We run a rehabilitation service for stroke patients and build our own therapy equipment. We need a powered exoskeleton for the right hand that opens and closes the patient's fingers during exercises.

1. Volume is 30 a year. Parts and materials should stay under €1,200 each.
2. It moves all five digits, each on its own, both ways: from open (every joint within 20° of straight) to knuckles bent at least 35° and middle joints at least 45°.
3. Each digit gets 10 N for the seconds of a grasp. An unloaded stroke takes 2.5 s at most. Expect one grasp a minute, held for 3 s.
4. Build the first for this hand, with finger thickness behind and ahead of the middle joint: little 18/15 mm, ring and index 20/17 mm, middle finger and thumb 22/19 mm. From knuckle to middle joint it measures 35, 44, 48, 44 and 32 mm, little finger to thumb. Other patients' fingers differ. A hand that lies 5 mm too far forward or back must not jam it.
5. Thumbs stand differently. The therapist sets the thumb's position and locks it by hand.
6. Mass is 700 g at most. Length along the hand is 260 mm at most, thumb unit and leads apart.
7. It bolts to our forearm support: one M5 screw between two 2.5 mm dowels, 10 mm apart along the arm. Patients lean on the palm with 50 N.
8. Our control box has a 6 V, 3 A supply, of which the exoskeleton may take 14 W, and a four-pole JST XH header for each digit: 5 V PWM position command, ground, 6 V, and position back at 0 to 3.3 V. One digit's drive must be exchangeable without soldering.
9. On a fault the box cuts the power. The fingers then stay where they are, and anyone can free the hand without tools.
10. Whatever cushions the back of the hand is renewed for each patient. Rooms are at 10 to 35 °C.

The designer's answer:

**What a finger asks of its drive**

A finger has two joints to bend here, and a stiff hand must be pulled open as well as pushed shut. One push rod would leave the share between the joints to chance, so each digit gets two rods, one to each side of the middle joint, with 5 N in each. Tendons only pull, and would need a second set for the way back.

Both rods hang from one lever, pivoted near the knuckle. On the middle finger, the longest, their pins lie 32 and 82 mm from the pivot, so the lever needs at most 5 × (32 + 82) = 570 N mm.

**Where five drives find room**

A rotary servo at each knuckle is the obvious choice. A standard servo is nearly 40 mm long along its shaft, though, and the levers' pivots stand only 23, 33 and 28 mm apart. Drives on the forearm would add some 100 mm of length and cross the wrist.

I lay a slim linear actuator behind each lever, four of them on the back of the hand. Its housing is 15 mm wide. From the plate's tail to the middle lever's furthest reach the unit is 230 mm long.

**Crank and stroke**

The actuator is bought complete: 6 V, 100:1 gearing, 30 mm stroke, 23 N rated and 42 N peak, with its own position controller. It pushes on a 22 mm crank, and 23.2 mm of stroke turn the lever by 64°. The thrust's lever arm is 22 mm in mid-stroke, 19.2 mm open and 18.2 mm closed. The load takes at most 570 / 18.2 = 31 N, above the rated thrust and below the peak. By the same sum a 16 mm crank could need 43 N, more than there is. A 28 mm crank would use up the whole stroke.

Opening ends on the actuator's own stop, 0.3 mm past the used stroke, so neither plate nor lever is loaded. Closing ends where the rod end beds in the lever's fork, also 0.3 mm past.

Rated thrust gives 0.42 to 0.51 N m at the lever, peak thrust 0.77 to 0.92 N m. The crank pin bears on two fork walls of 1.8 mm: 42 / (2 × 1.8 × 4) = 2.9 MPa, little for a print. At the closing stop it takes about 120 N, an estimated 28 MPa at the hole's edge, which is to be tested. The proximal rods are 25 mm long on all digits but the little finger, which keeps the grasp away from a dead centre even when the hand lies 6 mm off.

**Holding a soft finger**

Rigid shells would need a hinge in line with each finger joint. A soft double ring bends with the joint instead. It is printed in flexible resin to the wearer's measure, so a new patient costs no tooling. The rods push mostly along the finger near full grasp, so the bands are 5 mm thick on the back of the finger and are tied together beside the joint.

Each rod is held by a headed pin that snaps into the ring. The head stands 4 mm clear, and a pull of about 9 mm frees the rod.

**A plate that carries thrust and a leaning patient**

Each thrust line climbs to some 34 mm above the plate's middle. Four blocked actuators therefore bend the plate with 4 × 42 × 34 = 5,700 N mm. Over 109 mm of width and 6 mm of thickness that is about 9 MPa, and an estimated 19 MPa at sharp corners. Solid-printed PLA breaks near 50 MPa and carries this; how it stands thousands of grasps is to be tested.

Milled aluminium loses. At the same thickness the plate would gain about 110 g, and the thumb arm's post, one with the plate, would call for a block nearly 40 mm thick. Printing needs no tools at 30 a year.

The plate's narrow tab is another matter. A patient who leans on the palm strap puts 50 N × 106 mm = 5.3 N m on the forearm bolt. The wrist mount is therefore aluminium, with a keel of 8 × 7 mm that runs forward between the inner actuators to where the plate is wide. Just ahead of the mount's head the keel sees about 50 × 92 / 65 = 71 MPa.

**One bracket, ten times**

Every drive sits in two identical U brackets, laser cut and bent from 1.5 mm steel. Each is held from below by one M3 screw in a clinch nut, and a shallow seat keeps it from turning. Pivots are M4 screws with lock nuts.

Behind the middle finger there are only 20 - 11.6 - 3.1 = 5.3 mm to the next screw's head. That pivot gets an M4×16 with a locking patch and a thin nut, which leaves 2.4 mm of screw past the nut. The screw is renewed whenever the nut has been off.

**A thumb that is set by hand**

A fixed thumb drive would suit one thumb. A bought jointed arm with two ball joints and an elbow, all locked by one knob, carries a separate platform. 10 N at the thumb's ring put an estimated 0.8 N m on its joints, and the arm is bought to hold 1.5 N m. The platform is a printed channel whose two rails stiffen it against the thrust.

**Leads**

Each actuator has its own lead and keyed plug. No lead crosses a finger joint. The five gather in a cuff behind the wrist, and the thumb's keeps 300 mm free before it, so that it stays slack however the arm is swung.

**Putting it together, and keeping it going**

Each digit is built on the bench: rod end into actuator, lever, rods and pins, then both brackets. The wrist mount is screwed to the plate first, then the four finger drives from below, then the pad, the straps, the arm and the thumb unit. The pad has no holes and covers the screw heads. Peeling it off for the next patient bares them, so a finger drive comes off with two screws. Its plug needs no soldering, but the heat-shrink cuff is cut open to draw the lead out, and renewed.

**Check against the brief**

1. Cost: not costed; parts and materials must be priced before release, the drives' locks (item 9) included. Printing without tools, one common bracket and bought drives serve it.
2. Movement: met without load. Open, knuckles are within 10° of straight and middle joints within 15°. Closed, they reach 43 to 58° and 53 to 59°. Under 5 N in each rod the soft rings and the flesh give way by about 4 mm, which may cost a middle joint 9 to 13°. That leaves about 43° at worst, a miss, so the rings must be made stiffer before 45° in a loaded grasp is tested.
3. Force and speed: 10 N is met, but the longer fingers take more than the rated 23 N, 31 N at most. Unloaded, 23.2 / 13 = 1.8 s, met. At the rated thrust a stroke takes about 4 s, so a grasp works 11 s in 60, or 18 %, just within the actuator's 20 % duty. The longer fingers run slower under full load and may pass it, which is to be tested: 31 N all the way would make it 17 s, or 28 %, and call for drives with a higher duty.
4. Fit: rings are made to the given hand, met. The linkage closes without a dead centre 6 mm either way. Only two straps place the hand, which is a weak spot: if a trial under load shows it creeping further, a third must be added. Other hands get rings to measure, but whether the levers and rods suit their finger lengths has to be worked out.
5. Thumb: one knob sets and locks it, met. The arm's full hold takes about 0.7 N m on an 18 mm knob, a firm grip, which is to be tested with therapists. The thumb's 10 N take 5 × (24 + 55) = 395 N mm at its lever, and peak thrust gives 920. A jammed thumb may thus put 0.8 × 920 / 395 = 1.9 N m on the arm and make it slip, so its thrust must be capped or a stronger arm bought.
6. Mass: 530 g estimated, 617 g with every print counted solid, which leaves 83 g of the 700 g for the locks (item 9); to be weighed. Length: met as drawn, 230 of 260 mm without the leads.
7. Forearm support: interface met. The keel carries 50 N, at 71 MPa against some 240 at yield. The printed plate round the keel's front screw, an estimated 18 MPa, is to be tested.
8. Supply: voltage, signals and plugs met. Five stalled motors draw 5 × 0.46 A × 6 V = 13.8 W, which leaves only 0.2 W for their position controllers; to be measured. Drives unplug singly, though the cuff has to be renewed.
9. Power cut: met up to about 22 N of thrust, which the gearing holds. Missed above that: a long finger in a full 10 N grasp, or a strong spasm, can push its drive back. Before release, each drive must therefore get a no-back clutch, which locks its screw against the finger's push without current, good for at least the 31 N of a full grasp. The model still has the drives without this clutch. How much more a spasm asks has to be worked out, and so has what the lock costs in length, mass, speed and watts. Peeling the straps and loosening the knob takes the load off the ring pins, which then pull out by hand; to be tested on a clenched hand.
10. Pad: met, it peels off. PLA suits the rooms, but softens near 60 °C, so the unit must not be left in a hot car.

design.py (build123d, millimetres) builds the pieces and their assembly, and ends with product, the parts list, where each made piece names the folder of its shop programs. Its other words: bodies: what moves as one, the first standing still; joins: how the copies of a body hold; joints: a tree, each at 0 in the pose drawn; stops: copies that meet at the end of a range; loops: pins that close a linkage; couples: gears, screws, belts and cables; cables: drawn only; order: each copy with the way it comes from, and how far; show: about six seconds of the product at work; stands: false if it is held, hung or bolted down; mounted: what a wall, door or bench holds; beside: lies by the product; yearly: how many are made in a year; spec: the ratings, loads, sizes and flows of such a product; drives: what moves each axis; tools: tool points with their payload. Part 1 of 2:

FILE: design.py
import math
from collections import namedtuple
from functools import cache

from build123d import *


# RobHand, a powered exoskeleton for the right hand. Each digit has an actuator that rocks a lever; two rods
# hang from the lever and are pinned to a soft double ring once that is on the wearer's finger.

TILT, LIFT = 17, 19

# Linkage, alike on all digits
SPAN = 104.5  # rear pivot to lever pivot
CRANK = 22  # lever pivot to rod pin
CLOSED = 92  # rear pivot to rod pin, drawn in: the rod end is made so long that this is the straight finger
STROKE, USED = 30, 23.2  # the actuator's stroke, and what the controller lets the finger take of it; narrower limits are saved for each wearer
# So far past either end there is a stop, whatever the controller commands. Opening, it is the actuator's own: its nut lands on
# its housing, and neither plate nor lever is loaded. Closing, the rod end beds in the lever's fork.
OVERRUN = 0.3
STOPS = (-OVERRUN, USED + OVERRUN)
THRUST, PEAK_THRUST, SPEED = 23, 42, 13  # N, N, and mm/s without load
FINGER_KG = 1  # 10 N at each double ring, which its two rods share
OUT = 11
PIN_D, PIN_HOLE, LEAD_IN = 4, 4.2, 0.3

# Digits: heel is the angle from beam to crank; top, proximal and distal are measured from the pivot, along and above
# the beam; arches are the heights of the two openings; swings, how far the two rods hang back from plumb on the plate
Digit = namedtuple("Digit", "heel top proximal distal arches rods swings")
SHORT_RODS, LONG_RODS = ("Proximal rod", "Distal rod"), ("Long proximal rod", "Distal rod")
DIGITS = {
    "Little": Digit(127, 29, (21.5, 8.5), (52, 16.5), (14, 21.5), SHORT_RODS, (6, 41)),
    "Ring": Digit(123.5, 31, (31, 12), (71.5, 17.5), (22, 24), LONG_RODS, (10, 54)),
    "Middle": Digit(131, 30.5, (31, 8), (80.5, 15), (21.5, 26), LONG_RODS, (10, 50)),
    "Index": Digit(132, 29, (24, 7), (70.5, 13), (18, 24), LONG_RODS, (10, 10)),
    "Thumb": Digit(127, 29, (21.5, 10), (54, 12), (15, 21), LONG_RODS, (20, 50)),
}
FINGERS = {"Little": (0, -32.5, -4.6), "Ring": (2, -12.5, -3.2), "Middle": (2, 12.5, 1.2), "Index": (0.5, 32.5, 5.6)}  # rear pivot's x and y, fan angle

# Lever
LEVER_W, LEVER_EDGE, LEVER_BED_EDGE = 8, 2, 1.2
NOSE_R, NOSE_RISE, LUG_R, LOBE_R, FRONT_R, HUMP_R = 5, 0.8, 5, 5.4, 8, 4
SADDLE, HUMP_SLOPE = (10, 2.5), 68  # the dip behind the hump, ahead of and above the rod pin
CROWN = 0.7  # where an arch is highest, as a share of its span
FORK_W, FORK_DEPTH = 4.4, 8.5
CHEEK_GAP, CHEEK_T, CHEEK_R, CHEEK_ROOT = 4, 2, 4, 6
CHEEK_CLEAR, RAMP_FOOT, RAMP_TOP = 5.2, 7.5, 15.5  # above a rod's pin
RAMP_BLEND = 7
STRUT_BEHIND, STRUT_DEPTH, TIP_ROOM = 9, 15, 7  # the closing stop, in the fork, measured from the rod pin; it takes 120 N at the peak thrust

# Rods, pins, rod end
PROXIMAL_L, DISTAL_L, ROD_T, ROD_W, EYE_D, EYE_LONG, EYE_BLEND = 20.5, 35.5, 3.2, 4, 9, 4, 2
LONG_PROXIMAL_L = 25  # on all digits but the little finger: it keeps the grasp well away from a dead centre
RODS = {"Proximal rod": PROXIMAL_L, "Long proximal rod": LONG_PROXIMAL_L, "Distal rod": DISTAL_L}
HEAD_D, HEAD_H, PIN_CHAMFER, CROSS_HOLE, PIN_TAIL = 8, 1.8, 0.4, 2, 3.2
SHORT_GRIP, LONG_GRIP = LEVER_W, LEVER_W + CHEEK_GAP + CHEEK_T
PIN_PLAY = 0.3
SPLIT_WIRE, SPLIT_EYE, SPLIT_LOOP, SPLIT_LEG, SPLIT_OPEN = 0.9, 2, 5.6, 6, 22
END_EYE, END_TIP, END_T, END_COLLAR, END_FLATS = 12.5, 4, 3.6, 6.5, 6
END_NECK = 3  # round like the rod that it lengthens, so that their joint lies this far behind the flats
END_THREAD, END_PITCH, END_STUD, END_TIP_CHAMFER, END_RELIEF = 6, 1, 8, 0.5, (4.6, 1.5)  # M6

# Brackets
BRACKET_T, BRACKET_IN, BRACKET_L, BRACKET_HOLE_Z, BRACKET_R = 1.5, 8.6, 10, 10, 1.2
BRACKET_OUT = BRACKET_IN + 2 * BRACKET_T
BRACKET_STEEL = "S355MC to EN 10149-2, 80 HRB at most"
SEAT_DEPTH, SEAT_PLAY = 0.6, 0.3
SEAT = (BRACKET_L + 2 * SEAT_PLAY, BRACKET_OUT - 2 + 2 * SEAT_PLAY)  # clocks a bracket by its ends and the foot of its bends
CLINCH_D, CLINCH_H, CLINCH_HOLE, CLINCH_SHANK = 6.3, 1.5, 4.2, 0.9  # self-clinching nut M3
PIVOT_Z = BRACKET_HOLE_Z - SEAT_DEPTH
M4, M4_PITCH, M4_FLATS, M4_NUT_H, NYLON_COLLAR = 4, 0.7, 7, 3.2, 1.8  # ISO 10511
SHORT_PIVOT_L, THIN_NUT_H = 16, 2  # ISO 7045 and ISO 4035, at the middle actuator's rear pivot
M3, M3_PITCH, M3_CLEAR, M3_SINK, SUNK = 3, 0.5, 3.4, 6.72, 0.4  # ISO 10642, heads below the skin side

# Dorsal plate: half its outline as x, y and corner radius
PLATE_T, PLATE_EDGE, SKIN_EDGE = 6, 0.8, 2  # the skin side is bevelled back from the rim
PLATE = [(-34.5, 11, 4), (-6.5, 15.5, 5), (-6.5, 43, 6), (30, 51, 60), (62, 54.5, 120), (109.5, 54.5, 8), (114, 14, 60)]
SLOT_L, SLOT_W = 23, 3
SLOTS = {"Wrist": (14, 41.3, 12.4), "Palm": (88, 48.5, 0)}  # x, y and angle, on both edges
MOUNT_X, MOUNT_L, MOUNT_W, MOUNT_T, MOUNT_BOSS = -18, 27, 15, 5, 4
MOUNT_SCREWS, MOUNT_DOWELS, MOUNT_THREAD, MOUNT_DOWEL_D, MOUNT_EDGE = 19, 10, 5, 2.5, 0.3
BOSS_FOOT, BOSS_TOP = [(-33.5, 10, 3.5), (-4, 14.5, 1.5)], [(-32, 7.7, 6), (-4.2, 7.7, 1)]  # the tab swells up to the wrist mount
# The mount's keel lies in a groove through that swelling, and runs on between the inner actuators as a tongue, which is screwed to the plate
# where this is at its full width. The moment of a leaning hand thus passes the narrow tab in metal.
KEEL_W, KEEL_H, KEEL_PLAY, TONGUE_SCREW_X = 8, 7, 0.2, 36
KEEL = (MOUNT_X - MOUNT_SCREWS / 2, TONGUE_SCREW_X)  # the centres of its round ends
POST_X, POST_Y, POST_W, POST_H, POST_R, POST_STUD_Z = 60, 54.5, 15, 32.5, 2.5, 26.5
POST_BEVEL, POST_SINK = 1.5, 1  # round its top, and round the end of the arm's stud
PLINTH, PLINTH_H, POST_ROOT = (30, 19), 7, 1.5
M5_FLATS = 8
INSERT_L, INSERT_WALL, INSERT_ROOM = 12, 0.5, 1.5  # heat-set inserts M5

# Pad and straps
PAD_T = 3  # closed-cell and without holes; peeled off and renewed for each wearer, which bares every screw head
PAD = [(-35, 10.5, 4), (-8, 15, 5), (-8, 37.5, 4), (27, 37.5, 2), (29, 52, 5), (49, 58, 40), (73, 61, 6), (76, 47.5, 2), (109.5, 47.5, 3), (112, 14, 60)]
STRAP_W, STRAP_T, STRAP_EYE, TAPE_T, TAPE_LAP = 20, 1.2, (5.4, PLATE_T + 0.1), 0.3, (0.7, 0.15)  # the lap: its share of the width, and its height
STRAP_LAP = 3  # the tail lies back over so many of the last rows, some 60 mm
TAPED_TO = {"Wrist": 3, "Palm": 2}  # the row at which the tape ends
HOOK_PITCH, HOOK_W, HOOK_H, HOOK_ROWS = 1.5, 0.6, 0.4, {"Wrist": 8, "Palm": 26}
STRAP_RUNS = {  # rear and front edge from the taped end, round under the palm, to the thumb side
    "Wrist": [((5, -62, -8), (23, -63, -2)), ((6, -63, -14), (25, -65, -10)), ((7, -58, -19), (26, -61, -18)), ((8, -49, -20), (28, -51, -20)),
              ((7, -20, -18), (27, -20, -18)), ((6, 10, -17), (26, 10, -17)), ((5, 34, -14), (25, 38, -14))],
    "Palm": [((90, -68, 0), (107, -62, -1)), ((93, -74, -7), (110, -65, -7)), ((93, -73, -17), (111, -64, -17)), ((91, -66, -28), (108, -56, -27)),
             ((85, -55, -36), (102, -45, -33)), ((77, -39, -41), (95, -31, -38)), ((73, -18, -39), (93, -15, -38)), ((76, 15, -29), (96, 15, -29)), ((78, 44, -17), (98, 44, -17))],
}

# Actuator, along x from its rear eye
CASE_X, CASE_L, CASE_W, CASE_TOP, CASE_STEP, CASE_SEAM, CASE_EYE, CASE_EYE_HOLE = 5.5, 37, 15, 10.5, 34.5, 4, (9, 8), 4.25
SPOUT, SPOUT_Z, LEAD_D = (3, 10, 4.4), 7.5, 3
WIRE_D, WIRE_PITCH, WIRE_BARE = 0.9, 1, 3.5  # the lead's cores, between its jacket and the spout
CORES = {"blue": (-1, -1), "black": (1, -1), "red": (-1, 1), "purple": (1, 1)}  # command, ground, 6 V, position; the actuator's unused cores are left off
CASE_SCREW_D, CASE_SCREW_L, CASE_SCREW_PITCH, CASE_SCREW_SUNK = 1.2, 4, 0.25, 1  # M1.2
CASE_SCREW_DEPTH = CASE_SCREW_SUNK + CASE_SCREW_L + 0.6
CASE_SCREWS = [(7, 9.1), (32.8, 9.1), (7, -6.3), (35, -6.3)]
TUBE_X, TUBE_END, TUBE_W, TUBE_WALL, TUBE_HOLE, TUBE_HOLES = 37, 77.5, 12, 0.8, 3, (40, 74)
CAP_T, CAP_SPIGOT, RAM_D, RAM_BORE = 2, 6, 9, 5
MOTOR_X, MOTOR_L, MOTOR_D, MOTOR_FLATS = 8, 15, 12, 10
GEARBOX_L, GEAR_PLATE, GEAR_PLATES, AXLE_D, OUTPUT_D, TANG_T = 9, 0.7, (0, 3.2, 8.3), 0.8, 2.5, 1
MODULE, PINION, WHEEL = 0.13, 12, 38  # four such stages give 100:1
GEAR_POST, GEAR_POST_D, GEAR_AXLE = (4.6, -3.7), 2.2, MODULE * (PINION + WHEEL) / 2  # each with its twin across the axis
STAGES = [(0, 0.9, 0.8), (1, 2, 0.9), (0, 4.4, 1.2), (-1, 6.5, 1.7)]  # the pinion's axle, and the mesh's start and width
CLUSTERS = {"First": (0, 3.9), "Second": (2, 7.5), "Third": (3.2, 9)}  # where their spindles begin and end
TOOTH = [(-1.25, 0.95), (0, 0.7), (1, 0.25)]  # height over the pitch circle and half thickness, in modules; straight flanks
ARMATURE_D, ARMATURE_L, GEAR_PLAY = 7.4, 11, 0.04
BEARING_X, BEARING_D, BEARING_W = 33.5, 8, 3  # MR84
RACE_D, RACE_GAP, BEARING_BALL, BEARING_BALLS = 6, 0.35, 1.2, 7
SCREW_D, SCREW_LEAD, SCREW_END, NUT_X, NUT_L, NUT_TOP = 4, 3, 71, TUBE_X + OVERRUN, 4, 4.4
BAY = [(6.8, -5), (33, -5), (33, 4.6), (TUBE_X, 4.6), (TUBE_X, 5.4), (33.8, 5.4), (30.2, 9.1), (9.3, 9.1), (6.8, 6.6)]  # for motor, gearbox and circuit
WIPER_W, WIPER_T, WIPER_FOOT, PEG_D, PEGS_APART = 5, 0.15, 1.5, 0.6, 3
CHIPS_X = (15, 24)
FLEX_W, FLEX_T, FLEX_RUN = 8, 0.25, [(7.2, -3), (7.2, 6.4), (9.6, 8.8), (30, 8.8), (33.6, 5.05), (70.5, 5.05)]

# Jointed arm and thumb platform
LINK_L, LINK_D, LINK_OFFSET, ELBOW_D, ELBOW_FACE, ELBOW_NECK = 40, 8.5, 15.5, 13, 5, 10
SOCKET_D, SOCKET_L, SOCKET_LIP, KNOB_D, KNOB_L, KNOB_CONE, KNOB_FLUTES = 15, 11, 2.6, 18, 7, 3.5, 28
BALL_D, NECK_D, STUD_REACH, STUD_THREAD, STUD_PITCH, SOCKET_BORE = 10, 4, 11, 5, 0.8, 7
WEDGE_D, WEDGE_SLOPE, WEDGE_OUT, PUSH_D, WASHER_T = 8, 18, 0.5, 4, 0.8
SOCKET_SLOT, LINK_FLANGE = 5, 1.2  # the slot lets the stud swing far over; the socket swivels on the flange to bring it round
SOCKET_TURN = 176
SHAFT_D, SHAFT_PITCH, SHAFT_THREAD = 4, 0.7, 8.5  # M4
ARM_BALL, ARM_FOLD, THUMB_YAW = (6, 6.5, 24), -139, 5
# The arm alone carries the thumb platform, which stands clear of the hand. 10 N at the thumb's ring put about 0.8 N m on
# each joint. 0.7 N m at the knob draw the wedges together with 870 N, and the elbow's cone, the weakest joint, then holds 1.7 N m.
ARM_HOLDS = 1.5  # N m, as it is bought
ELBOW_CONE_D, ELBOW_CONE_L, ELBOW_CONE_SLOPE, ELBOW_GAP = 8.4, 1.8, 15, 0.2
PLATFORM_W, PLATFORM_END, PLATFORM_R, HORN_X, HORN_L, HORN_Y, HORN_Z, HORN_FACE = 18, 8, 3, 52, 14, -18.5, 14, 12
RAIL_W, RAIL_H, RAIL_START, RAIL_RAMP = 2.7, 4, 12, 14  # along both edges, from under the actuator's housing past the lever's bracket

# Double rings, measured from the finger's middle joint: the bores for the proximal and the middle phalanx, the two ends,
# the two pins (along and above the finger), and the side from which the pins go in, where there is most room for fingers
Ring = namedtuple("Ring", "bores ends pins side")
RINGS = {  # one size of each is drawn; for other hands the bores, ends and lug heights are printed to measure
    "Little": Ring((18, 15), (-16, 19), ((-6, 20), (15, 19)), -1),
    "Ring": Ring((20, 17), (-20, 24), ((-8, 19), (18, 24)), 1),
    "Middle": Ring((22, 19), (-24, 27), ((-16, 18), (20, 26)), 1),
    "Index": Ring((20, 17), (-22, 24), ((-17, 17), (18, 23)), 1),
    "Thumb": Ring((22, 19), (-18, 22), ((-8, 18), (15, 17)), 1),
}
# The hand that they suit: each knuckle from its lever's pivot, and the length of the proximal phalanx. The knuckles lie 11 to 13
# under the pad, the little finger's 8 behind the middle one's. Over the used stroke they bend from about straight to 43 to 58 degrees,
# the middle joints from about 12 to 56. The palm strap in the web of the thumb and the wrist strap behind the ball of the hand place it
# lengthwise. It may still lie 6 further on or back, or 5 lower: no loop then meets a dead centre, and no middle joint passes 82 degrees.
WEARER = {"Little": ((-11, -29), 35), "Ring": ((-5, -29), 44), "Middle": ((-5, -31), 48), "Index": ((-9, -31), 44), "Thumb": ((-4, -30), 32)}
BAND_T, BAND_BACK, BAND_EDGE = 2.5, 2.5, 0.8  # the wall between the fingers, and what the saddle on the back adds to it
TIE_L, TIE_W, TIE_R, PALM_CUT = 10, 4, 2, 80  # the bands meet on the palm side at that angle of the joint
RING_LUG_R, RING_CHEEK, RING_GAP, RING_SLOT, RING_HOLE = 4.5, 3, 3.6, 5, 3.9  # each lug is a fork round its rod
RING_FORK = RING_GAP + 2 * RING_CHEEK
WAIST_D, BEAD_RAMP, BEAD_LAND, BEAD_L, PIN_GRIP = 3.2, 0.6, 0.4, 1.6, 4
RINGS_AT, RINGS_APART = (-130, -220), 55

# Harness
SLEEVE_D, CUFF_D, BUNDLE_R = 14, 18, 3.2
SLEEVE_END, SLEEVE_TURN, TAIL_L, PLUGS_APART = (110, -118), 40, 36, 14
PLUG_PITCH, PLUG_BODY, PLUG_FLANGE, PLUG_RIB, PLUG_CAVITY = 2.5, (10.7, 4.1, 7.5), (12.3, 0.8), (0.8, 0.7), (1.9, 2.6, 6.5)  # JST XHP-4

LOW = (Align.CENTER, Align.CENTER, Align.MIN)
HIGH = (Align.CENTER, Align.CENTER, Align.MAX)
FROM_X = (Align.MIN, Align.CENTER, Align.CENTER)


def polar(r, angle):
    return Vector(r * math.cos(math.radians(angle)), r * math.sin(math.radians(angle)))


def corner(a, b, opposite):
    """A triangle's angle between its sides a and b."""
    return math.degrees(math.acos((a * a + b * b - opposite * opposite) / (2 * a * b)))


def crank_angle(out):
    """The crank's angle from the plate, with the rod so far out."""
    return 180 - corner(SPAN, CRANK, CLOSED + out)


def case_angle(out):
    """The actuator's angle from the plate."""
    return corner(SPAN, CLOSED + out, CRANK)


def bearing(v):
    return math.degrees(math.atan2(v.Y, v.X))


def rod_swings(name, out):
    """How far the wearer's finger swings the two rods, with the actuator so far out; measured on the lever."""
    digit, (knuckle, phalanx) = DIGITS[name], WEARER[name]
    turn, joint, swings = crank_angle(out) - digit.heel, Vector(knuckle), []
    for pin, (x, z), start, rod in zip((digit.proximal, digit.distal), RINGS[name].pins, (phalanx, 0), digit.rods):
        pin, lug, length = Vector(pin).rotate(Axis.Z, turn), Vector(start + x, z), RODS[rod]
        lean = bearing(pin - joint) - corner(lug.length, (pin - joint).length, length)
        swings.append(-90 - bearing(joint + polar(lug.length, lean) - pin) + crank_angle(out) - crank_angle(OUT))
        joint += polar(phalanx, lean - bearing(lug))
    return swings


def rounded(corners):
    """A face within corners (x, y, radius)."""
    with BuildSketch(mode=Mode.PRIVATE) as face:
        with BuildLine():
            Polyline(*[c[:2] for c in corners], close=True)
        make_face()
        for x, y, r in corners:
            if r:
                fillet(face.vertices().sort_by_distance((x, y, 0))[0], r)
    return face.sketch


def rims(part, d):
    """The round edges of that diameter."""
    return part.edges().filter_by(GeomType.CIRCLE).filter_by(lambda edge: math.isclose(edge.radius, d / 2, abs_tol=0.001))


def both_sides(half):
    return [(x, -y, r) for x, y, r in half] + half[::-1]


def finger_place(name):
    x, y, fan = FINGERS[name]
    return Pos(x, y) * Rot(0, 0, fan)


def slot_place(name, side):
    """A strap slot's middle on the plate's top; its -y points to the edge."""
    x, y, angle = SLOTS[name]
    return Pos(x, side * y) * Rot(0, 0, side * angle + (180 if side > 0 else 0))


def bracket_places(digit):
    return [digit, digit * Pos(SPAN, 0)]


HORN = Pos(HORN_X, HORN_Y, HORN_Z) * Rot(45, 0, 0)
MOUNT_HOLES = [(MOUNT_X + side * MOUNT_SCREWS / 2, 0) for side in (-1, 1)]
POST_FACE = Pos(POST_X, POST_Y + POST_W / 2, POST_STUD_Z) * Rot(-90, 0, 0)
SEATS = [place for name in FINGERS for place in bracket_places(finger_place(name))]
PLATE_HOLES = [(place.position.X, place.position.Y) for place in SEATS] + MOUNT_HOLES + [(TONGUE_SCREW_X, 0)]


# ---------------------------------------------------------------- plate, pad, straps

def make_dorsal_plate():
    outline, boss_foot, boss_top = (rounded(both_sides(half)) for half in (PLATE, BOSS_FOOT, BOSS_TOP))
    with BuildPart() as plate:
        # the swelling under the wrist mount
        loft([boss_foot.face(), Pos(0, 0, MOUNT_BOSS) * boss_top.face()], ruled=True)
        # the plate itself
        with BuildSketch():
            add(outline)
            with Locations((POST_X, POST_Y)):  # the ear under the arm post
                RectangleRounded(*PLINTH, 4)
        extrude(amount=-PLATE_T)
        top = plate.faces().filter_by(Plane.XY).filter_by_position(Axis.Z, -0.1, 0.1).sort_by(SortBy.AREA)[-1]
        chamfer(top.outer_wire().edges(), PLATE_EDGE)
        chamfer(plate.faces().sort_by(Axis.Z)[0].edges(), SKIN_EDGE)
        with BuildSketch(Plane.XY.offset(-PLATE_T / 2)):  # a plinth spreads the arm's moment into the plate
            with Locations((POST_X, POST_Y)):
                RectangleRounded(*PLINTH, 4)
        extrude(amount=PLATE_T / 2 + PLINTH_H)
        # the arm post is one with the plate, so that nothing at its foot can work loose
        with BuildSketch(Plane.XY.offset(PLINTH_H)):
            with Locations((POST_X, POST_Y)):
                RectangleRounded(POST_W, POST_W, POST_R)
        extrude(amount=POST_H - PLINTH_H)
        fillet(plate.edges(Select.LAST).group_by(Axis.Z)[0], POST_ROOT)
        chamfer(plate.edges().group_by(Axis.Z)[-1], POST_BEVEL)
        with Locations(POST_FACE):
            Cylinder(STUD_THREAD / 2 + INSERT_WALL, POST_W, align=HIGH, mode=Mode.SUBTRACT)
        for end, size in ((0, POST_SINK), (-1, LEAD_IN)):
            chamfer(rims(plate, STUD_THREAD + 2 * INSERT_WALL).sort_by(Axis.Y)[end], size)
        with BuildSketch():
            with Locations(*[slot_place(name, side) for name in SLOTS for side in (-1, 1)]):
                SlotOverall(SLOT_L, SLOT_W)
        extrude(amount=-PLATE_T, mode=Mode.SUBTRACT)
        with BuildSketch():
            with Locations(*SEATS):
                Rectangle(*SEAT)
        extrude(amount=-SEAT_DEPTH, mode=Mode.SUBTRACT)
        with BuildSketch(Plane.XY.offset(MOUNT_BOSS - KEEL_H)):  # the groove for the mount's keel
            SlotCenterPoint((sum(KEEL) / 2, 0), (KEEL[1], 0), KEEL_W + 2 * KEEL_PLAY)
        extrude(amount=KEEL_H, mode=Mode.SUBTRACT)
        with Locations(*[Pos(x, y, -PLATE_T) * Rot(180, 0, 0) for x, y in PLATE_HOLES]):
            CounterSinkHole(M3_CLEAR / 2, M3_SINK / 2 + SUNK, PLATE_T + MOUNT_BOSS, counter_sink_angle=90)
    return plate.part


def make_pad():
    outline = rounded(both_sides(PAD))
    with BuildPart() as pad:
        extrude(outline, PAD_T, dir=(0, 0, 1))
    return pad.part


def make_wrist_mount():
    """The forearm support is bolted to its head, between two dowels."""
    rear, tip = (x - MOUNT_X for x in KEEL)
    with BuildPart() as mount:
        with BuildSketch():
            SlotOverall(MOUNT_L, MOUNT_W)
        extrude(amount=MOUNT_T)
        chamfer(mount.edges().group_by(Axis.Z)[-1], MOUNT_EDGE)
        with BuildSketch():  # keel and tongue
            SlotCenterPoint(((rear + tip) / 2, 0), (tip, 0), KEEL_W)
        extrude(amount=-KEEL_H)
        chamfer(mount.edges().group_by(Axis.Z)[0], MOUNT_EDGE)
        Hole(MOUNT_THREAD / 2)
        with GridLocations(MOUNT_DOWELS, 0, 2, 1):
            Hole(MOUNT_DOWEL_D / 2)
        with Locations(*[(x - MOUNT_X, y) for x, y in MOUNT_HOLES], (tip, 0)):
            Hole(M3 / 2)
    return mount.part


def strap_row(name, side, y, z):
    """Across a strap, so far inboard of its slot's middle; its rear edge comes first."""
    half = STRAP_W / 2 - 0.1
    return [(slot_place(name, side) * Pos(side * x, y, z)).position for x in (half, -half)]


STRAP_BAR = 0.1 - (SLOT_W + STRAP_EYE[0]) / 2  # the middle of the bar between a slot and the plate's edge
STRAP_LEG = (STRAP_EYE[0] + STRAP_T) / 2


def strap_rows(name):
    """The strap's edges from where it leaves its taped eye to where it rises through the other slot."""
    taped = [strap_row(name, -1, STRAP_BAR, STRAP_T / 2 + 0.05), strap_row(name, -1, STRAP_BAR - 4, STRAP_T / 2 + 0.3)]
    rising = [strap_row(name, 1, STRAP_BAR + STRAP_LEG, z) for z in (-PLATE_T - PAD_T, -PLATE_T / 2)]
    return [*taped, *[[Vector(p) for p in row] for row in STRAP_RUNS[name]], *rising]


def strap_section(rows, k, grow=0.0, outward=0.0, share=1.0):
    """The rectangle across the strap at row k, over a share of its width from the front edge."""
    middle = [(rear + front) / 2 for rear, front in rows]
    rear, front = rows[k]
    way = sum(((middle[n + 1] - middle[n]).normalized() for n in (k - 1, k) if 0 <= n < len(rows) - 1), Vector(0, 0, 0))
    across = (front - rear).normalized()
    plane = Plane(front + (rear - front) * share / 2, x_dir=across, z_dir=way - across * way.dot(across))
    return Face.make_rect((front - rear).length * share + 2 * grow, STRAP_T - 0.1 + 2 * grow, plane.shift_origin(plane.origin + plane.y_dir * outward))


def lap_rows(rows):
    return range(len(rows) - 2 - STRAP_LAP, len(rows) - 2)


def strap_stations(face):
    """Planes across the strap's outer face, a hook's pitch apart: x lies across it, and y points out of it."""
    stations, v = [], 0
    while v < 1:
        rear, middle, front = (face.position_at(u, v) for u in (0, 0.5, 1))
        stations.append(Plane(middle, x_dir=front - rear, z_dir=(front - rear).cross(face.normal_at(0.5, v))))
        v += 0.001 * HOOK_PITCH / (face.position_at(0.5, v + 0.001) - middle).length
    return stations


def make_strap(name):
    """Back-to-back tape, hooks outside and loops on the skin. One end is looped round the plate's edge, stitched and taped. The other goes
    up through its slot and over the plate's edge, and its tail is drawn tight and laid back on the strap; peeling the tail opens it."""
    rows, taped = strap_rows(name), TAPED_TO[name]
    sections = [strap_section(rows, k) for k in range(len(rows))]
    falling = [rows[-3], *[strap_row(name, 1, STRAP_BAR - STRAP_LEG, z) for z in (-PLATE_T - PAD_T, -PLATE_T / 2)]]
    lap = lap_rows(rows)
    tail = [strap_section(rows, k, outward=2 * STRAP_T - 0.1) for k in lap] + [strap_section(falling, k) for k in (1, 2)]
    with BuildPart() as strap:
        for side in (-1, 1):
            with BuildSketch(Plane(slot_place(name, side) * Plane.YZ.location)):
                with Locations((STRAP_BAR, -PLATE_T / 2)):
                    RectangleRounded(STRAP_EYE[0] + 2 * STRAP_T, STRAP_EYE[1] + 2 * STRAP_T, STRAP_T + 0.3)
                    RectangleRounded(*STRAP_EYE, 0.3, mode=Mode.SUBTRACT)
                if side > 0:
                    with Locations((STRAP_BAR, 1 - PLATE_T)):
                        Rectangle(STRAP_W, PLATE_T, align=(Align.CENTER, Align.MAX), mode=Mode.SUBTRACT)
            extrude(amount=STRAP_W / 2, both=True)
        loft(sections[:taped + 1], ruled=True)
        bow = loft(sections[taped:lap[0]])
        loft(sections[lap[0] - 1:], ruled=True)
        loft(tail, ruled=True)
        stations = strap_stations(max(bow.faces(), key=lambda face: face.area))
        with Locations(*stations[1:HOOK_ROWS[name] + 1]):
            Box(STRAP_W - 3, 2 * HOOK_H, HOOK_W)
    return strap.part


def make_loop_patch(name):
    """Turned back, the tail faces the strap with its hooks. This loop tape is sewn over them, and grips the strap's: 12 cm2 hold
    about 100 N in shear, and the turn round the plate's edge halves what they get of the strap's 45 N."""
    rows = strap_rows(name)
    with BuildPart() as patch:
        loft([strap_section(rows, k, outward=STRAP_T) for k in lap_rows(rows)], ruled=True)
    return patch.part


def make_tape(name):
    """Wound round the strap's folded end; its own end laps over on top."""
    rows, (share, high) = strap_rows(name), TAPE_LAP
    outer, inner = ([strap_section(rows, k, grow) for k in range(1, TAPED_TO[name] + 1)] for grow in (TAPE_T + 0.05, 0.05))
    lap = [strap_section(rows, k, outward=TAPE_T + 0.05 + high, share=share) for k in (1, 2)]
    with BuildPart() as tape:
        loft(outer, ruled=True)
        loft(lap, ruled=True)
        loft(inner, ruled=True, mode=Mode.SUBTRACT)
    return tape.part


# ---------------------------------------------------------------- linkage

def make_bracket():
    with BuildPart() as bracket:
        with BuildSketch(Plane.XZ):
            with Locations((0, BRACKET_HOLE_Z)):
                Circle(BRACKET_L / 2)
            Rectangle(BRACKET_L, BRACKET_HOLE_Z, align=(Align.CENTER, Align.MIN))
        extrude(amount=BRACKET_OUT / 2, both=True)
        fillet(bracket.edges().filter_by(Axis.X).group_by(Axis.Z)[0], BRACKET_R + BRACKET_T)
        with BuildSketch(Plane.YZ):
            with Locations((0, BRACKET_T)):
                RectangleRounded(BRACKET_IN, 2 * BRACKET_HOLE_Z, BRACKET_R, align=(Align.CENTER, Align.MIN))
        extrude(amount=BRACKET_L, both=True, mode=Mode.SUBTRACT)
        with Locations(Plane.XZ.shift_origin((0, 0, BRACKET_HOLE_Z))):
            Hole(PIN_HOLE / 2)
        holes = rims(bracket, PIN_HOLE).sort_by(Axis.Y)
        chamfer([holes[0], holes[-1]], LEAD_IN)
        Cylinder(CLINCH_HOLE / 2, BRACKET_T, align=LOW, mode=Mode.SUBTRACT)
    return bracket.part


def make_lever(name):
    """The pivot is the origin and the beam runs along x. The rods hang on its -y side, each under a cheek."""
    digit = DIGITS[name]
    up, ahead = polar(1, digit.heel), polar(1, digit.heel - 90)
    pin, proximal, distal = up * CRANK, Vector(digit.proximal), Vector(digit.distal)
    saddle = pin + ahead * SADDLE[0] + up * SADDLE[1]
    hump = saddle.X + (digit.top - saddle.Y) / math.tan(math.radians(HUMP_SLOPE))
    nose = pin + up * (NOSE_R + NOSE_RISE) - ahead * NOSE_R
    tail = -up * 3 * LUG_R - ahead * NOSE_R
    front = distal.X + LOBE_R - 0.4
    blank = rounded([(tail.X, tail.Y, 4), (front, tail.Y, 4), (front, digit.top, FRONT_R), (hump, digit.top, HUMP_R), (saddle.X, saddle.Y, 2), (nose.X, nose.Y, NOSE_R)])
    (x, z), top = digit.proximal, digit.proximal[1] + RAMP_TOP
    cheeks = [((x, z), top, rounded([(x - CHEEK_R, z - CHEEK_R, 3.5), (x + CHEEK_R, z - CHEEK_R, 3.5), (x + CHEEK_ROOT / 2, top, 0), (x - CHEEK_ROOT / 2, top, 0)]))]
    (x, z), top = digit.distal, digit.top - 0.3
    cheeks += [((x, z), top, rounded([(x - CHEEK_R, z - CHEEK_R, 3.5), (front - 0.3, z - CHEEK_R, 4.5), (front - 0.3, top, FRONT_R - 0.3), (x - CHEEK_R, top, 0)]))]
    side = Plane.XZ.offset(LEVER_W / 2)
    with BuildPart() as lever:
        # the beam, with its rounded back
        with BuildSketch(side):
            add(blank)
        extrude(amount=-LEVER_W)
        fillet(lever.faces().sort_by(Axis.Y)[0].edges(), LEVER_EDGE)
        chamfer(lever.faces().sort_by(Axis.Y)[-1].edges(), LEVER_BED_EDGE)
        # the nose keeps its square edges, for the fork's walls
        with BuildSketch(side):
            add(blank)
            with Locations(pin):
                Rectangle(2 * FORK_DEPTH, FORK_DEPTH + SADDLE[0], rotation=digit.heel, mode=Mode.INTERSECT)
        extrude(amount=-LEVER_W)
        # the underside: nose, pivot lug, and two lobes with the arches between them
        with BuildSketch(Plane.XZ):
            with BuildLine():
                chin = CenterArc(pin, LOBE_R, digit.heel + 90, 80)
                lug = CenterArc((0, 0), LUG_R, digit.heel, 270)
                lobes = [CenterArc(proximal, LOBE_R, 180, 180), CenterArc(distal, LOBE_R, 180, 180)]
                ThreePointArc(chin @ 1, up * CRANK / 2 + ahead, lug @ 0)
                for foot, lobe, height in zip((lug @ 1, lobes[0] @ 1), lobes, digit.arches):
                    crown = (foot.X + CROWN * ((lobe @ 0).X - foot.X), height)
                    Spline(foot, crown, lobe @ 0, tangents=((0, 1), (0, -1)), tangent_scalars=(1, 1.2))
                Polyline(lobes[1] @ 1, (distal.X + LOBE_R, digit.top + 5), ((chin @ 0).X - 10, digit.top + 5), chin @ 0)
            make_face()
        extrude(amount=LEVER_W, both=True, mode=Mode.INTERSECT)
        # the fork for the rod end
        with Locations(Pos(pin.X, 0, pin.Y) * Rot(0, 90 - digit.heel, 0) * Pos(FORK_DEPTH, 0, 0)):
            Box(2 * FORK_DEPTH, FORK_W, 2 * FORK_DEPTH, align=(Align.MAX, Align.CENTER, Align.CENTER), mode=Mode.SUBTRACT)
        # closing, the rod end beds on a strut, which runs into the fork's floor round the rod end's tip
        shut = Pos(pin.X, 0, pin.Y) * Rot(0, crank_angle(STOPS[1]) - case_angle(STOPS[1]) - digit.heel, 0)
        with BuildPart(mode=Mode.PRIVATE) as strut:
            with BuildSketch(Plane(shut * Plane.XZ.location)):
                with Locations((0, -STRUT_DEPTH)):
                    Rectangle(STRUT_BEHIND, STRUT_DEPTH - RAM_D / 2 + 0.3, align=(Align.MAX, Align.MIN))
                Circle(TIP_ROOM, mode=Mode.SUBTRACT)
            extrude(amount=FORK_W / 2, both=True)
            with Locations(shut * Rot(0, 90, 0)):
                Cylinder(RAM_D / 2, 3 * STRUT_BEHIND, mode=Mode.SUBTRACT)
        add(strut.part)
        # two cheeks, each on a ramp
        reach = LEVER_W / 2 + CHEEK_GAP + CHEEK_T
        for (x, z), top, outline in cheeks:
            with BuildPart(mode=Mode.PRIVATE) as cheek:
                with BuildSketch(Plane.XZ):
                    add(outline)
                extrude(amount=reach)
                with BuildSketch(Plane.YZ.offset(x)) as ramp:
                    Polygon((-reach, z - CHEEK_R - 1), (CHEEK_T - reach, z - CHEEK_R - 1), (CHEEK_T - reach, z + CHEEK_CLEAR), (-LEVER_W / 2, z + CHEEK_CLEAR),
                            (-LEVER_EDGE, z + CHEEK_CLEAR), (-LEVER_EDGE, top), (-LEVER_W / 2 + 0.4, top - 0.2), (-reach, z + RAMP_FOOT), align=None)
                    fillet(ramp.vertices().sort_by_distance((-reach, z + RAMP_FOOT, 0))[0], RAMP_BLEND)
                extrude(amount=2 * LOBE_R, both=True, mode=Mode.INTERSECT)
            add(cheek.part)
        with BuildSketch(Plane.XZ):
            with Locations((0, 0), pin, proximal, distal):
                Circle(PIN_HOLE / 2)
        extrude(amount=reach, both=True, mode=Mode.SUBTRACT)
        cheek_side, _, near_side, *_, far_side = rims(lever, PIN_HOLE).group_by(Axis.Y)
        chamfer(cheek_side + near_side + far_side, LEAD_IN)
    return lever.part


def make_rod(length):
    """It hangs from the origin toward -z."""
    with BuildPart() as rod:
        with BuildSketch(Plane.XZ) as outline:
            Rectangle(ROD_W, length, align=(Align.CENTER, Align.MAX))
            with Locations((0, -EYE_LONG / 2), (0, EYE_LONG / 2 - length)):
                SlotCenterToCenter(EYE_LONG, EYE_D, rotation=90)
            fillet(outline.vertices().filter_by(lambda v: math.isclose(abs(v.X), ROD_W / 2)), EYE_BLEND)
            with Locations((0, 0), (0, -length)):
                Circle(PIN_HOLE / 2, mode=Mode.SUBTRACT)
        extrude(amount=ROD_T / 2, both=True)
        chamfer(rims(rod, PIN_HOLE), LEAD_IN)
    return rod.part


def make_rod_end():
    """Its shoulder is the origin; the stud points to -z."""
    relief_d, relief_l = END_RELIEF
    with BuildPart() as end:
        with BuildSketch(Plane.XZ):
            Polygon((0, -END_STUD), (END_THREAD / 2 - END_TIP_CHAMFER, -END_STUD), (END_THREAD / 2, END_TIP_CHAMFER - END_STUD), (END_THREAD / 2, -relief_l), (relief_d / 2, -relief_l),
                    (relief_d / 2, 0), (RAM_D / 2, 0), (RAM_D / 2, END_EYE + END_TIP), (0, END_EYE + END_TIP), align=None)
        revolve(axis=Axis.Z)
        for width, start in ((END_FLATS, END_NECK), (END_T, END_COLLAR)):
            with Locations(*[(0, side * (width + RAM_D) / 2, start) for side in (-1, 1)]):
                Box(RAM_D, RAM_D, END_EYE + END_TIP, align=LOW, mode=Mode.SUBTRACT)
        with Locations(Plane.XZ.shift_origin((0, 0, END_EYE))):
            Hole(PIN_HOLE / 2)
        chamfer(rims(end, PIN_HOLE), LEAD_IN)
    return end.part


def cross_hole(grip):
    return grip + PIN_PLAY + CROSS_HOLE / 2


def pin_outline(grip):
    """Radius and height round a clevis pin, whose head bears on z = 0."""
    tip, c = -cross_hole(grip) - PIN_TAIL, PIN_CHAMFER
    return [(0, tip), (PIN_D / 2 - c, tip), (PIN_D / 2, tip + c), (PIN_D / 2, 0), (HEAD_D / 2, 0), (HEAD_D / 2, HEAD_H - c), (HEAD_D / 2 - c, HEAD_H), (0, HEAD_H)]


def make_pin(grip):
    with BuildPart() as pin:
        with BuildSketch(Plane.XZ):
            Polygon(*pin_outline(grip), align=None)
        revolve(axis=Axis.Z)
        with Locations(Plane.YZ.shift_origin((0, 0, -cross_hole(grip)))):
            Hole(CROSS_HOLE / 2)
    return pin.part


def make_split_pin():
    """Through the origin along x, its eye at -x and its legs opened."""
    y, foot = SPLIT_WIRE / 2 + 0.02, PIN_D / 2 + 0.2
    with BuildPart() as split:
        with BuildLine() as wire:
            crown = -foot - SPLIT_LOOP
            for side in (-1, 1):
                Line((foot, side * y), (-foot, side * y))
                bend = JernArc((foot, side * y), (1, 0), 2, side * SPLIT_OPEN)
                PolarLine(bend @ 1, SPLIT_LEG, side * SPLIT_OPEN)
                Spline((-foot, side * y), (crown + SPLIT_EYE, side * SPLIT_EYE), tangents=((-1, 0), (-1, 0)))
            CenterArc((crown + SPLIT_EYE, 0), SPLIT_EYE, 90, 180)
        path = wire.wire()
        with BuildSketch(Plane(path @ 0, z_dir=path % 0)):
            Circle(SPLIT_WIRE / 2)
        sweep(path=path)
    return split.part


# ---------------------------------------------------------------- double rings

def make_double_ring(name):
    """The finger runs along x, its middle joint at the origin. On the back of the finger each band is a long, thick saddle under its lug;
    on the palm side both are cut back. Two side ties bend with the joint. In the grasp the rods push mostly along the finger: the ties
    then hold the bands to each other, round the bent joint, and the saddles take the tilt. 5 N move a lug by about 3 mm, or 4 with the give of the flesh."""
    bores, ends, pins, side = RINGS[name]
    (rear, front), half = (bore / 2 for bore in bores), TIE_L / 2
    inside = [(ends[0], rear), (-half, rear), (half, front), (ends[1], front)]
    a, b, slope = rear + BAND_T + 1, front + BAND_T + 1, math.tan(math.radians(PALM_CUT / 2))
    back = rounded([(-half, TIE_W / 2, TIE_R), (half, TIE_W / 2, TIE_R), (half, a + BAND_BACK, 0), (-half, a + BAND_BACK, 0)])
    palm = rounded([(-a * slope, -a, 0), (b * slope, -b, 0), (half, -TIE_W / 2, TIE_R), (-half, -TIE_W / 2, TIE_R)])
    with BuildPart() as ring:
        for x, r in inside:
            with BuildSketch(Plane.YZ.offset(x)):
                with Locations((0, BAND_BACK / 2)):
                    SlotCenterToCenter(BAND_BACK, 2 * (r + BAND_T), rotation=90)
        loft(ruled=True)
        with BuildSketch():
            Polygon((ends[0], 0), *inside, (ends[1], 0), align=None)
        revolve(axis=Axis.X, mode=Mode.SUBTRACT)
        faces = ring.faces().sort_by(Axis.X)
        fillet(faces[0].edges() + faces[-1].edges(), BAND_EDGE)
        with BuildSketch(Plane.XZ):
            add([back, palm])
        extrude(amount=a, both=True, mode=Mode.SUBTRACT)
        with BuildSketch(Plane.XZ):
            for pin, r, span in zip(pins, (rear, front), ((ends[0] + BAND_EDGE, -half - 0.2), (half + 0.2, ends[1] - BAND_EDGE))):
                feet = [Vector(x, r + BAND_BACK) - Vector(pin) for x in span]
                flanks = [polar(RING_LUG_R, bearing(foot) + way * math.degrees(math.acos(RING_LUG_R / foot.length))) for foot, way in zip(feet, (-1, 1))]
                with Locations(pin):
                    Circle(RING_LUG_R)
                    Polygon(*feet, *reversed(flanks), align=None)
        extrude(amount=RING_FORK / 2, both=True)
        for x, z in pins:
            with Locations((x, 0, z - RING_SLOT)):
                Box(6 * RING_LUG_R, RING_GAP, 2 * RING_SLOT, align=LOW, mode=Mode.SUBTRACT)
            with Locations(Pos(x, 0, z) * Rot(-90 * side, 0, 0)):
                Hole(WAIST_D / 2)
                Cylinder(RING_HOLE / 2, RING_FORK, align=LOW, mode=Mode.SUBTRACT)
        chamfer(rims(ring, WAIST_D) + rims(ring, RING_HOLE), LEAD_IN)
    return ring.part


def ring_pin_outline():
    """It lies in both cheeks of the fork, and its bead snaps through the far one. The head stands clear, for finger and thumb:
    a pull of 9 mm frees the rod without power, and the near cheek still grips the bead, so that the pin isn't lost."""
    r, waist, c = PIN_D / 2, WAIST_D / 2, PIN_CHAMFER
    neck = -PIN_GRIP - RING_FORK
    step, bead = neck + RING_CHEEK, neck - BEAD_RAMP
    return [(0, bead - BEAD_L), (waist - c, bead - BEAD_L), (r, bead - BEAD_LAND), (r, bead), (waist, neck), (waist, step), (r, step), (r, 0),
            (HEAD_D / 2, 0), (HEAD_D / 2, HEAD_H - c), (HEAD_D / 2 - c, HEAD_H), (0, HEAD_H)]


def make_ring_pin():
    with BuildPart() as pin:
        with BuildSketch(Plane.XZ):
            Polygon(*ring_pin_outline(), align=None)
        revolve(axis=Axis.Z)
    return pin.part

# ---------------------------------------------------------------- thumb platform

def make_thumb_platform():
    """A channel that carries the thumb's two brackets, with a slanted horn for the arm's stud."""
    face, edge, inward = Vector(HORN_Y, HORN_Z), polar(HORN_FACE / 2, 45), polar(1, -45)
    upper, lower = face + edge, face - edge
    with BuildPart() as platform:
        with BuildSketch():
            with Locations((SPAN / 2, 0)):
                RectangleRounded(SPAN + 2 * PLATFORM_END, PLATFORM_W, PLATFORM_R)
        extrude(amount=-PLATE_T)
        chamfer(platform.edges().group_by(Axis.Z)[0], PLATE_EDGE)
        # the two rails
        with BuildSketch(Plane.XZ):
            end = SPAN + PLATFORM_END - PLATFORM_R
            Polygon((RAIL_START, 0), (end, 0), (end - RAIL_H / 2, RAIL_H), (RAIL_START + RAIL_RAMP, RAIL_H), align=None)
        extrude(amount=PLATFORM_W / 2, both=True)
        with Locations((SPAN / 2, 0)):
            Box(2 * SPAN, PLATFORM_W - 2 * RAIL_W, RAIL_H, align=LOW, mode=Mode.SUBTRACT)
        # the horn, and a web from it to the far rail
        with BuildSketch(Plane.YZ.offset(HORN_X)):
            foot = lower + inward * (-PLATFORM_W / 2 - lower.X) / inward.X
            Polygon(lower, foot, (PLATFORM_W / 2, foot.Y), (PLATFORM_W / 2, RAIL_H), upper + inward * (RAIL_H - upper.Y) / inward.Y, upper, align=None)
        extrude(amount=HORN_L / 2, both=True)
        with Locations(HORN):
            Cylinder(STUD_THREAD / 2 + INSERT_WALL, INSERT_L + INSERT_ROOM, align=HIGH, mode=Mode.SUBTRACT)
        chamfer(rims(platform, STUD_THREAD + 2 * INSERT_WALL).sort_by(Axis.Z)[-1], LEAD_IN)
        with BuildSketch():
            with Locations(*bracket_places(Location())):
                Rectangle(*SEAT)
        extrude(amount=-SEAT_DEPTH, mode=Mode.SUBTRACT)
        with Locations(*[place * Pos(0, 0, -PLATE_T) * Rot(180, 0, 0) for place in bracket_places(Location())]):
            CounterSinkHole(M3_CLEAR / 2, M3_SINK / 2 + SUNK, counter_sink_angle=90)
    return platform.part


# ---------------------------------------------------------------- the bought actuator, part by part

@cache
def actuator_shell():
    half, nose = CASE_W / 2, CASE_X + CASE_L
    outside = rounded([(CASE_X, -half, 1), (nose, -half, 1), (nose, half, 1), (CASE_STEP, half, 0.8), (CASE_STEP, CASE_TOP, 1.2), (CASE_X, CASE_TOP, 1)])
    with BuildPart() as shell:
        with BuildSketch(Plane.XZ):
            add(outside)
        extrude(amount=half, both=True)
        fillet(shell.edges().filter_by(Plane.XZ), 0.5)
        with Locations((CASE_X - SPOUT[0], 0, SPOUT_Z)):
            Box(SPOUT[0] + 1, *SPOUT[1:], align=FROM_X)
        with BuildSketch(Plane.XZ):
            Circle(CASE_EYE[0] / 2)
            Rectangle(CASE_X + 1, CASE_EYE[0], align=(Align.MIN, Align.CENTER))
            Circle(CASE_EYE_HOLE / 2, mode=Mode.SUBTRACT)
        extrude(amount=CASE_EYE[1] / 2, both=True)
        with BuildSketch(Plane.XZ):
            Polygon(*BAY, align=None)
        extrude(amount=MOTOR_D / 2, both=True, mode=Mode.SUBTRACT)
        with Locations((TUBE_X, 0, 0)):
            Box(CASE_L, TUBE_W, TUBE_W, align=FROM_X, mode=Mode.SUBTRACT)
        for start, length, d, z in ((32, 6, BEARING_D - 1.5, 0), (BEARING_X, BEARING_W, BEARING_D, 0), (0, 9, LEAD_D + 0.3, SPOUT_Z)):
            with Locations(Plane.YZ.offset(start).shift_origin((start, 0, z))):
                Cylinder(d / 2, length, align=LOW, mode=Mode.SUBTRACT)
        for side in (-1, 1):  # pegs that hold the tube
            with Locations(Pos(TUBE_HOLES[0], side * TUBE_W / 2, 0) * Rot(side * 90, 0, 0)):
                Cylinder(TUBE_HOLE / 2, TUBE_WALL, align=LOW)
        with Locations(*[Pos(x, half, z) * Rot(-90, 0, 0) for x, z in CASE_SCREWS]):
            CounterBoreHole(CASE_SCREW_D / 2, 1.05, CASE_SCREW_SUNK, CASE_SCREW_DEPTH)
    return shell.part


def make_actuator_housing():
    with BuildPart() as housing:
        add(actuator_shell())
        split(bisect_by=Plane.XZ.offset(-CASE_SEAM), keep=Keep.TOP)
    return housing.part


def make_actuator_cover():
    with BuildPart() as cover:
        add(actuator_shell())
        split(bisect_by=Plane.XZ.offset(-CASE_SEAM - 0.1), keep=Keep.BOTTOM)
    return cover.part


def make_cover_screw():
    with BuildPart() as screw:
        Cylinder(CASE_SCREW_D / 2, CASE_SCREW_L, align=HIGH)
        Cylinder(1, 0.8, align=LOW)
        with Locations((0, 0, 0.8)):
            Box(1.2, 0.3, 0.8, mode=Mode.SUBTRACT)
            Box(0.3, 1.2, 0.8, mode=Mode.SUBTRACT)
    return screw.part


def make_actuator_tube():
    with BuildPart() as tube:
        with BuildSketch(Plane.YZ.offset(TUBE_X)):
            RectangleRounded(TUBE_W, TUBE_W, 0.8)
            Rectangle(TUBE_W - 2 * TUBE_WALL, TUBE_W - 2 * TUBE_WALL, mode=Mode.SUBTRACT)
        extrude(amount=TUBE_END - TUBE_X)
        with Locations(*[Plane.XZ.shift_origin((x, 0, 0)) for x in TUBE_HOLES]):
            Hole(TUBE_HOLE / 2)
    return tube.part


def make_actuator_cap():
    with BuildPart() as cap:
        with BuildSketch(Plane.YZ.offset(TUBE_END)):
            RectangleRounded(TUBE_W, TUBE_W, 0.8)
        extrude(amount=CAP_T)
        fillet(cap.edges().group_by(Axis.X)[-1], 0.6)
        with Locations((TUBE_END - CAP_SPIGOT, 0, 0)):
            Box(CAP_SPIGOT, TUBE_W - 2 * TUBE_WALL, TUBE_W - 2 * TUBE_WALL, align=FROM_X)
        with Locations(Plane.XZ.shift_origin((TUBE_HOLES[1], 0, 0))):
            Cylinder(TUBE_HOLE / 2, TUBE_W - 0.2)
        with Locations(Plane.YZ.offset(TUBE_END)):
            Hole(RAM_D / 2 + 0.05)
    return cap.part


GEARS = Plane.YZ.offset(MOTOR_X + MOTOR_L)  # the gearbox's back
ARMATURE = GEARS.offset(-MOTOR_L / 2)


def make_motor():
    with BuildPart() as motor:
        with BuildSketch(Plane.YZ.offset(MOTOR_X)):
            Circle(MOTOR_D / 2)
            Rectangle(MOTOR_D, MOTOR_FLATS, mode=Mode.INTERSECT)
        extrude(amount=MOTOR_L)
        with BuildSketch(Plane.YZ.offset(MOTOR_X)):  # terminals, soldered to the circuit
            with GridLocations(6, 0, 2, 1):
                Rectangle(0.4, 1.5)
        extrude(amount=FLEX_RUN[0][0] + FLEX_T / 2 - MOTOR_X)
        with Locations(ARMATURE):
            Cylinder(ARMATURE_D / 2 + 0.2, ARMATURE_L + 0.2, mode=Mode.SUBTRACT)
            Hole((AXLE_D + GEAR_PLAY) / 2)
    return motor.part


def gear(teeth, stage):
    """That stage's pinion or wheel, on the gearbox's axis. A pinion has a tooth toward its wheel, and a wheel a gap."""
    _, start, wide = STAGES[stage]
    flank = [Vector(teeth / 2 + high, half) * MODULE for high, half in TOOTH]
    tooth = [Vector(p.X, -p.Y) for p in flank] + flank[::-1]
    with BuildPart(mode=Mode.PRIVATE) as toothed:
        with BuildSketch(GEARS.offset(start)):
            Polygon(*[p.rotate(Axis.Z, 360 * (k + (teeth == WHEEL) / 2) / teeth) for k in range(teeth) for p in tooth], align=None)
        extrude(amount=wide)
    return toothed.part


def make_motor_rotor():
    with BuildPart() as rotor:
        with Locations(ARMATURE):
            Cylinder(ARMATURE_D / 2, ARMATURE_L)
        with Locations(GEARS.offset(-MOTOR_L)):
            Cylinder(AXLE_D / 2, MOTOR_L + sum(STAGES[0][1:]), align=LOW)
        add(gear(PINION, 0))
    return rotor.part


def make_gearbox():
    """Three plates on two posts, with the holes that the spindles run in."""
    with BuildPart() as gearbox:
        for x, middle in zip(GEAR_PLATES, (AXLE_D, AXLE_D, OUTPUT_D)):
            with BuildSketch(GEARS.offset(x)):
                RectangleRounded(MOTOR_D, MOTOR_FLATS, 1)
                Circle((middle + GEAR_PLAY) / 2, mode=Mode.SUBTRACT)
                with GridLocations(2 * GEAR_AXLE, 0, 2, 1):
                    Circle((AXLE_D + GEAR_PLAY) / 2, mode=Mode.SUBTRACT)
            extrude(amount=GEAR_PLATE)
        with BuildSketch(GEARS):
            with Locations(Vector(GEAR_POST), -Vector(GEAR_POST)):
                Circle(GEAR_POST_D / 2)
        extrude(amount=GEARBOX_L)
    return gearbox.part


def make_cluster_gear(name):
    """One stage's wheel and the next stage's pinion, on one spindle."""
    stage, (start, end) = list(CLUSTERS).index(name), CLUSTERS[name]
    with BuildPart() as cluster:
        with Locations(GEARS.offset(start)):
            Cylinder(AXLE_D / 2, end - start, align=LOW)
        add([gear(WHEEL, stage), gear(PINION, stage + 1)])
    return cluster.part


def make_output_gear():
    x = STAGES[-1][1]
    start = GEARS.origin.X + x
    with BuildPart() as output:
        add(gear(WHEEL, -1))
        with Locations(GEARS.offset(x)):
            Cylinder(OUTPUT_D / 2, GEARBOX_L - x + 0.3, align=LOW)
        with Locations((start, 0, 0)):  # the tang that turns the lead screw
            Box(BEARING_X + 0.5 - start, TANG_T, OUTPUT_D - 0.3, align=FROM_X)
        with Locations(GEARS.offset(x)):  # the second gear's spindle runs in it
            Cylinder((AXLE_D + GEAR_PLAY) / 2, CLUSTERS["Second"][1] - x + 0.1, align=LOW, mode=Mode.SUBTRACT)
    return output.part


def make_bearing_outer_ring():
    with BuildPart() as ring:
        with Locations(Plane.YZ.offset(BEARING_X + BEARING_W / 2)):
            Cylinder(BEARING_D / 2, BEARING_W)
            Hole(RACE_D / 2 + RACE_GAP)
            Torus(RACE_D / 2, BEARING_BALL / 2 + 0.02, mode=Mode.SUBTRACT)
    return ring.part


def make_bearing_inner_ring():  # with its balls
    with BuildPart() as ring:
        with Locations(Plane.YZ.offset(BEARING_X + BEARING_W / 2)):
            Cylinder(RACE_D / 2 - RACE_GAP, BEARING_W)
            Hole(SCREW_D / 2)
            with PolarLocations(RACE_D / 2, BEARING_BALLS):
                Sphere(BEARING_BALL / 2)
    return ring.part


def make_lead_screw():
    start = BEARING_X - 1
    with BuildPart() as screw:
        for x, length, d in ((start, SCREW_END - start, SCREW_D), (start, 1, SCREW_D + 1), (BEARING_X + BEARING_W, 0.4, SCREW_D + 1)):
            with Locations(Plane.YZ.offset(x)):
                Cylinder(d / 2, length, align=LOW)
        with Locations((start, 0, 0)):
            Box(1.6, TANG_T, 2 * SCREW_D, align=FROM_X, mode=Mode.SUBTRACT)
    return screw.part


WIPER_PEGS = [(NUT_X + WIPER_FOOT / 2, side * PEGS_APART / 2, NUT_TOP) for side in (-1, 1)]


def make_drive_nut():
    inside = TUBE_W / 2 - TUBE_WALL - 0.1
    with BuildPart() as nut:
        with BuildSketch(Plane.YZ.offset(NUT_X)):
            Polygon((-inside, -inside), (inside, -inside), (inside, NUT_TOP), (-inside, NUT_TOP), align=None)
        extrude(amount=NUT_L)
        with Locations(Plane.YZ.offset(NUT_X)):
            Cylinder(RAM_BORE / 2 + 1, 2 * NUT_L, align=LOW)
            Hole(SCREW_D / 2 + 0.05)
        with Locations(*WIPER_PEGS):  # staked over the wiper
            Cylinder(PEG_D / 2, WIPER_T, align=LOW)
            with Locations((0, 0, WIPER_T)):
                Cylinder(PEG_D, WIPER_T, align=LOW)
    return nut.part


def make_wiper():
    track = FLEX_RUN[-1][1] - FLEX_T / 2
    with BuildPart() as wiper:
        with BuildSketch(Plane.XZ):
            heel, tip = NUT_X + WIPER_FOOT, NUT_X + NUT_L
            Polygon((NUT_X, NUT_TOP), (heel, NUT_TOP), (tip, track - WIPER_T), (tip, track), (heel, NUT_TOP + WIPER_T), (NUT_X, NUT_TOP + WIPER_T), align=None)
        extrude(amount=WIPER_W / 2, both=True)
        with Locations(*WIPER_PEGS):
            Hole(PEG_D / 2)
    return wiper.part


def make_actuator_rod():
    start, end = NUT_X + NUT_L, CLOSED - END_EYE
    with BuildPart() as ram:
        with Locations(Plane.YZ.offset(start)):
            Cylinder(RAM_D / 2, end - start, align=LOW)
            Hole(RAM_BORE / 2)
            Cylinder(RAM_BORE / 2 + 1, NUT_L, align=LOW, mode=Mode.SUBTRACT)
        with Locations(Plane.YZ.offset(end)):
            Cylinder(END_THREAD / 2, END_STUD + 1, align=HIGH, mode=Mode.SUBTRACT)
    return ram.part


def make_flex_circuit():
    """It carries the position controller, feeds the motor, and runs on in the tube as the potentiometer's track."""
    with BuildPart() as flex:
        with BuildSketch(Plane.XZ):
            with BuildLine():
                FilletPolyline(*FLEX_RUN, radius=0.8)
            trace(line_width=FLEX_T)
        extrude(amount=FLEX_W / 2, both=True)
    return flex.part


def make_chip(length, width, height):
    with BuildPart() as chip:
        Box(length, width, height, align=HIGH)
        with GridLocations(length / 4, 0, 4, 1):
            Box(0.4, width + 1.6, 0.3, align=HIGH)
    return chip.part


# ---------------------------------------------------------------- the bought jointed arm, part by part

def make_ball_stud(thread_length):
    """The ball is the origin; the thread points to -z."""
    with BuildPart() as stud:
        Sphere(BALL_D / 2)
        Cylinder(NECK_D / 2, STUD_REACH, align=HIGH)
        with BuildSketch(Plane.XY.offset(-STUD_REACH)):
            RegularPolygon(M5_FLATS / 2, 6, major_radius=False)
        extrude(amount=4)
        with Locations((0, 0, -STUD_REACH)):
            Cylinder(STUD_THREAD / 2, thread_length, align=HIGH)
    return stud.part


def make_arm_socket():
    with BuildPart() as socket:
        with BuildSketch(Plane.XZ):
            with BuildLine():
                wall = Spline((SOCKET_D / 2 - 1, -SOCKET_LIP), (SOCKET_D / 2, SOCKET_L / 4), (LINK_D / 2 + 1, SOCKET_L))
                Polyline(wall @ 1, (LINK_D / 2, SOCKET_L), (LINK_D / 2, SOCKET_BORE + LINK_FLANGE), (BALL_D / 2, SOCKET_BORE + LINK_FLANGE), (BALL_D / 2, 0), (0, 0), (0, -SOCKET_LIP), wall @ 0)
            make_face()
        revolve(axis=Axis.Z)
        Sphere(BALL_D / 2, mode=Mode.SUBTRACT)
        with BuildSketch(Plane.YZ):
            with Locations((0, -SOCKET_LIP / 2)):
                SlotCenterToCenter(SOCKET_LIP, SOCKET_SLOT, rotation=90)
        extrude(amount=SOCKET_D, mode=Mode.SUBTRACT)
    return socket.part


def make_arm_link(cone):
    """From its socket along z to the elbow, whose axis is x. There one link has a friction cone (Mode.ADD), and the other its seat (Mode.SUBTRACT)."""
    elbow = Plane.YZ.shift_origin((0, 0, LINK_L))
    with BuildPart() as link:
        with Locations(elbow):
            Sphere(ELBOW_D / 2)
            Cylinder(ELBOW_NECK / 2, (LINK_OFFSET - ELBOW_GAP) / 2, align=LOW)
        with BuildSketch(Plane.XZ.shift_origin((LINK_OFFSET / 2, 0, LINK_L))):
            taper, (start, end) = math.tan(math.radians(ELBOW_CONE_SLOPE)), ((-ELBOW_GAP, ELBOW_CONE_L - ELBOW_GAP) if cone == Mode.ADD else (ELBOW_GAP, -ELBOW_CONE_L))
            toward = math.copysign(taper, end)
            Polygon((start, 0), (end, 0), (end, ELBOW_CONE_D / 2 - toward * end), (start, ELBOW_CONE_D / 2 - toward * start), align=None)
        revolve(axis=Axis(elbow.origin, elbow.z_dir), mode=cone)
        split(bisect_by=elbow.offset(-ELBOW_FACE))
        with Locations((0, 0, SOCKET_BORE)):
            Cylinder(LINK_D / 2, LINK_L - SOCKET_BORE, align=LOW)
            Cylinder(BALL_D / 2 - 0.05, LINK_FLANGE, align=LOW)
        Cylinder(PUSH_D / 2 + 0.1, LINK_L, align=LOW, mode=Mode.SUBTRACT)
        with Locations(elbow.offset(ELBOW_FACE)):
            Cylinder(WEDGE_D / 2 + 0.05, ELBOW_D, align=HIGH, mode=Mode.SUBTRACT)
            Hole(SHAFT_D / 2 + 0.05)
    return link.part


RAMP = Plane(Pos(0, 0, LINK_L - WEDGE_D / 2 + 0.8) * Rot(0, -WEDGE_SLOPE, 0))


def make_arm_wedge():
    with BuildPart() as wedge:
        with Locations(Plane.YZ.shift_origin((0, 0, LINK_L)).offset(-ELBOW_FACE - WEDGE_OUT)):
            Cylinder(WEDGE_D / 2, ELBOW_FACE + 3, align=LOW)
            Hole(SHAFT_D / 2 + 0.05)
        split(bisect_by=RAMP)
    return wedge.part


def make_arm_push_rod():
    with BuildPart() as push:
        with Locations((0, 0, BALL_D / 3)):
            Cylinder(BALL_D / 2 - 0.5, BALL_D / 3, align=LOW)
            Cylinder(PUSH_D / 2, LINK_L, align=LOW)
        Sphere(BALL_D / 2, mode=Mode.SUBTRACT)
        split(bisect_by=RAMP, keep=Keep.BOTTOM)
    return push.part
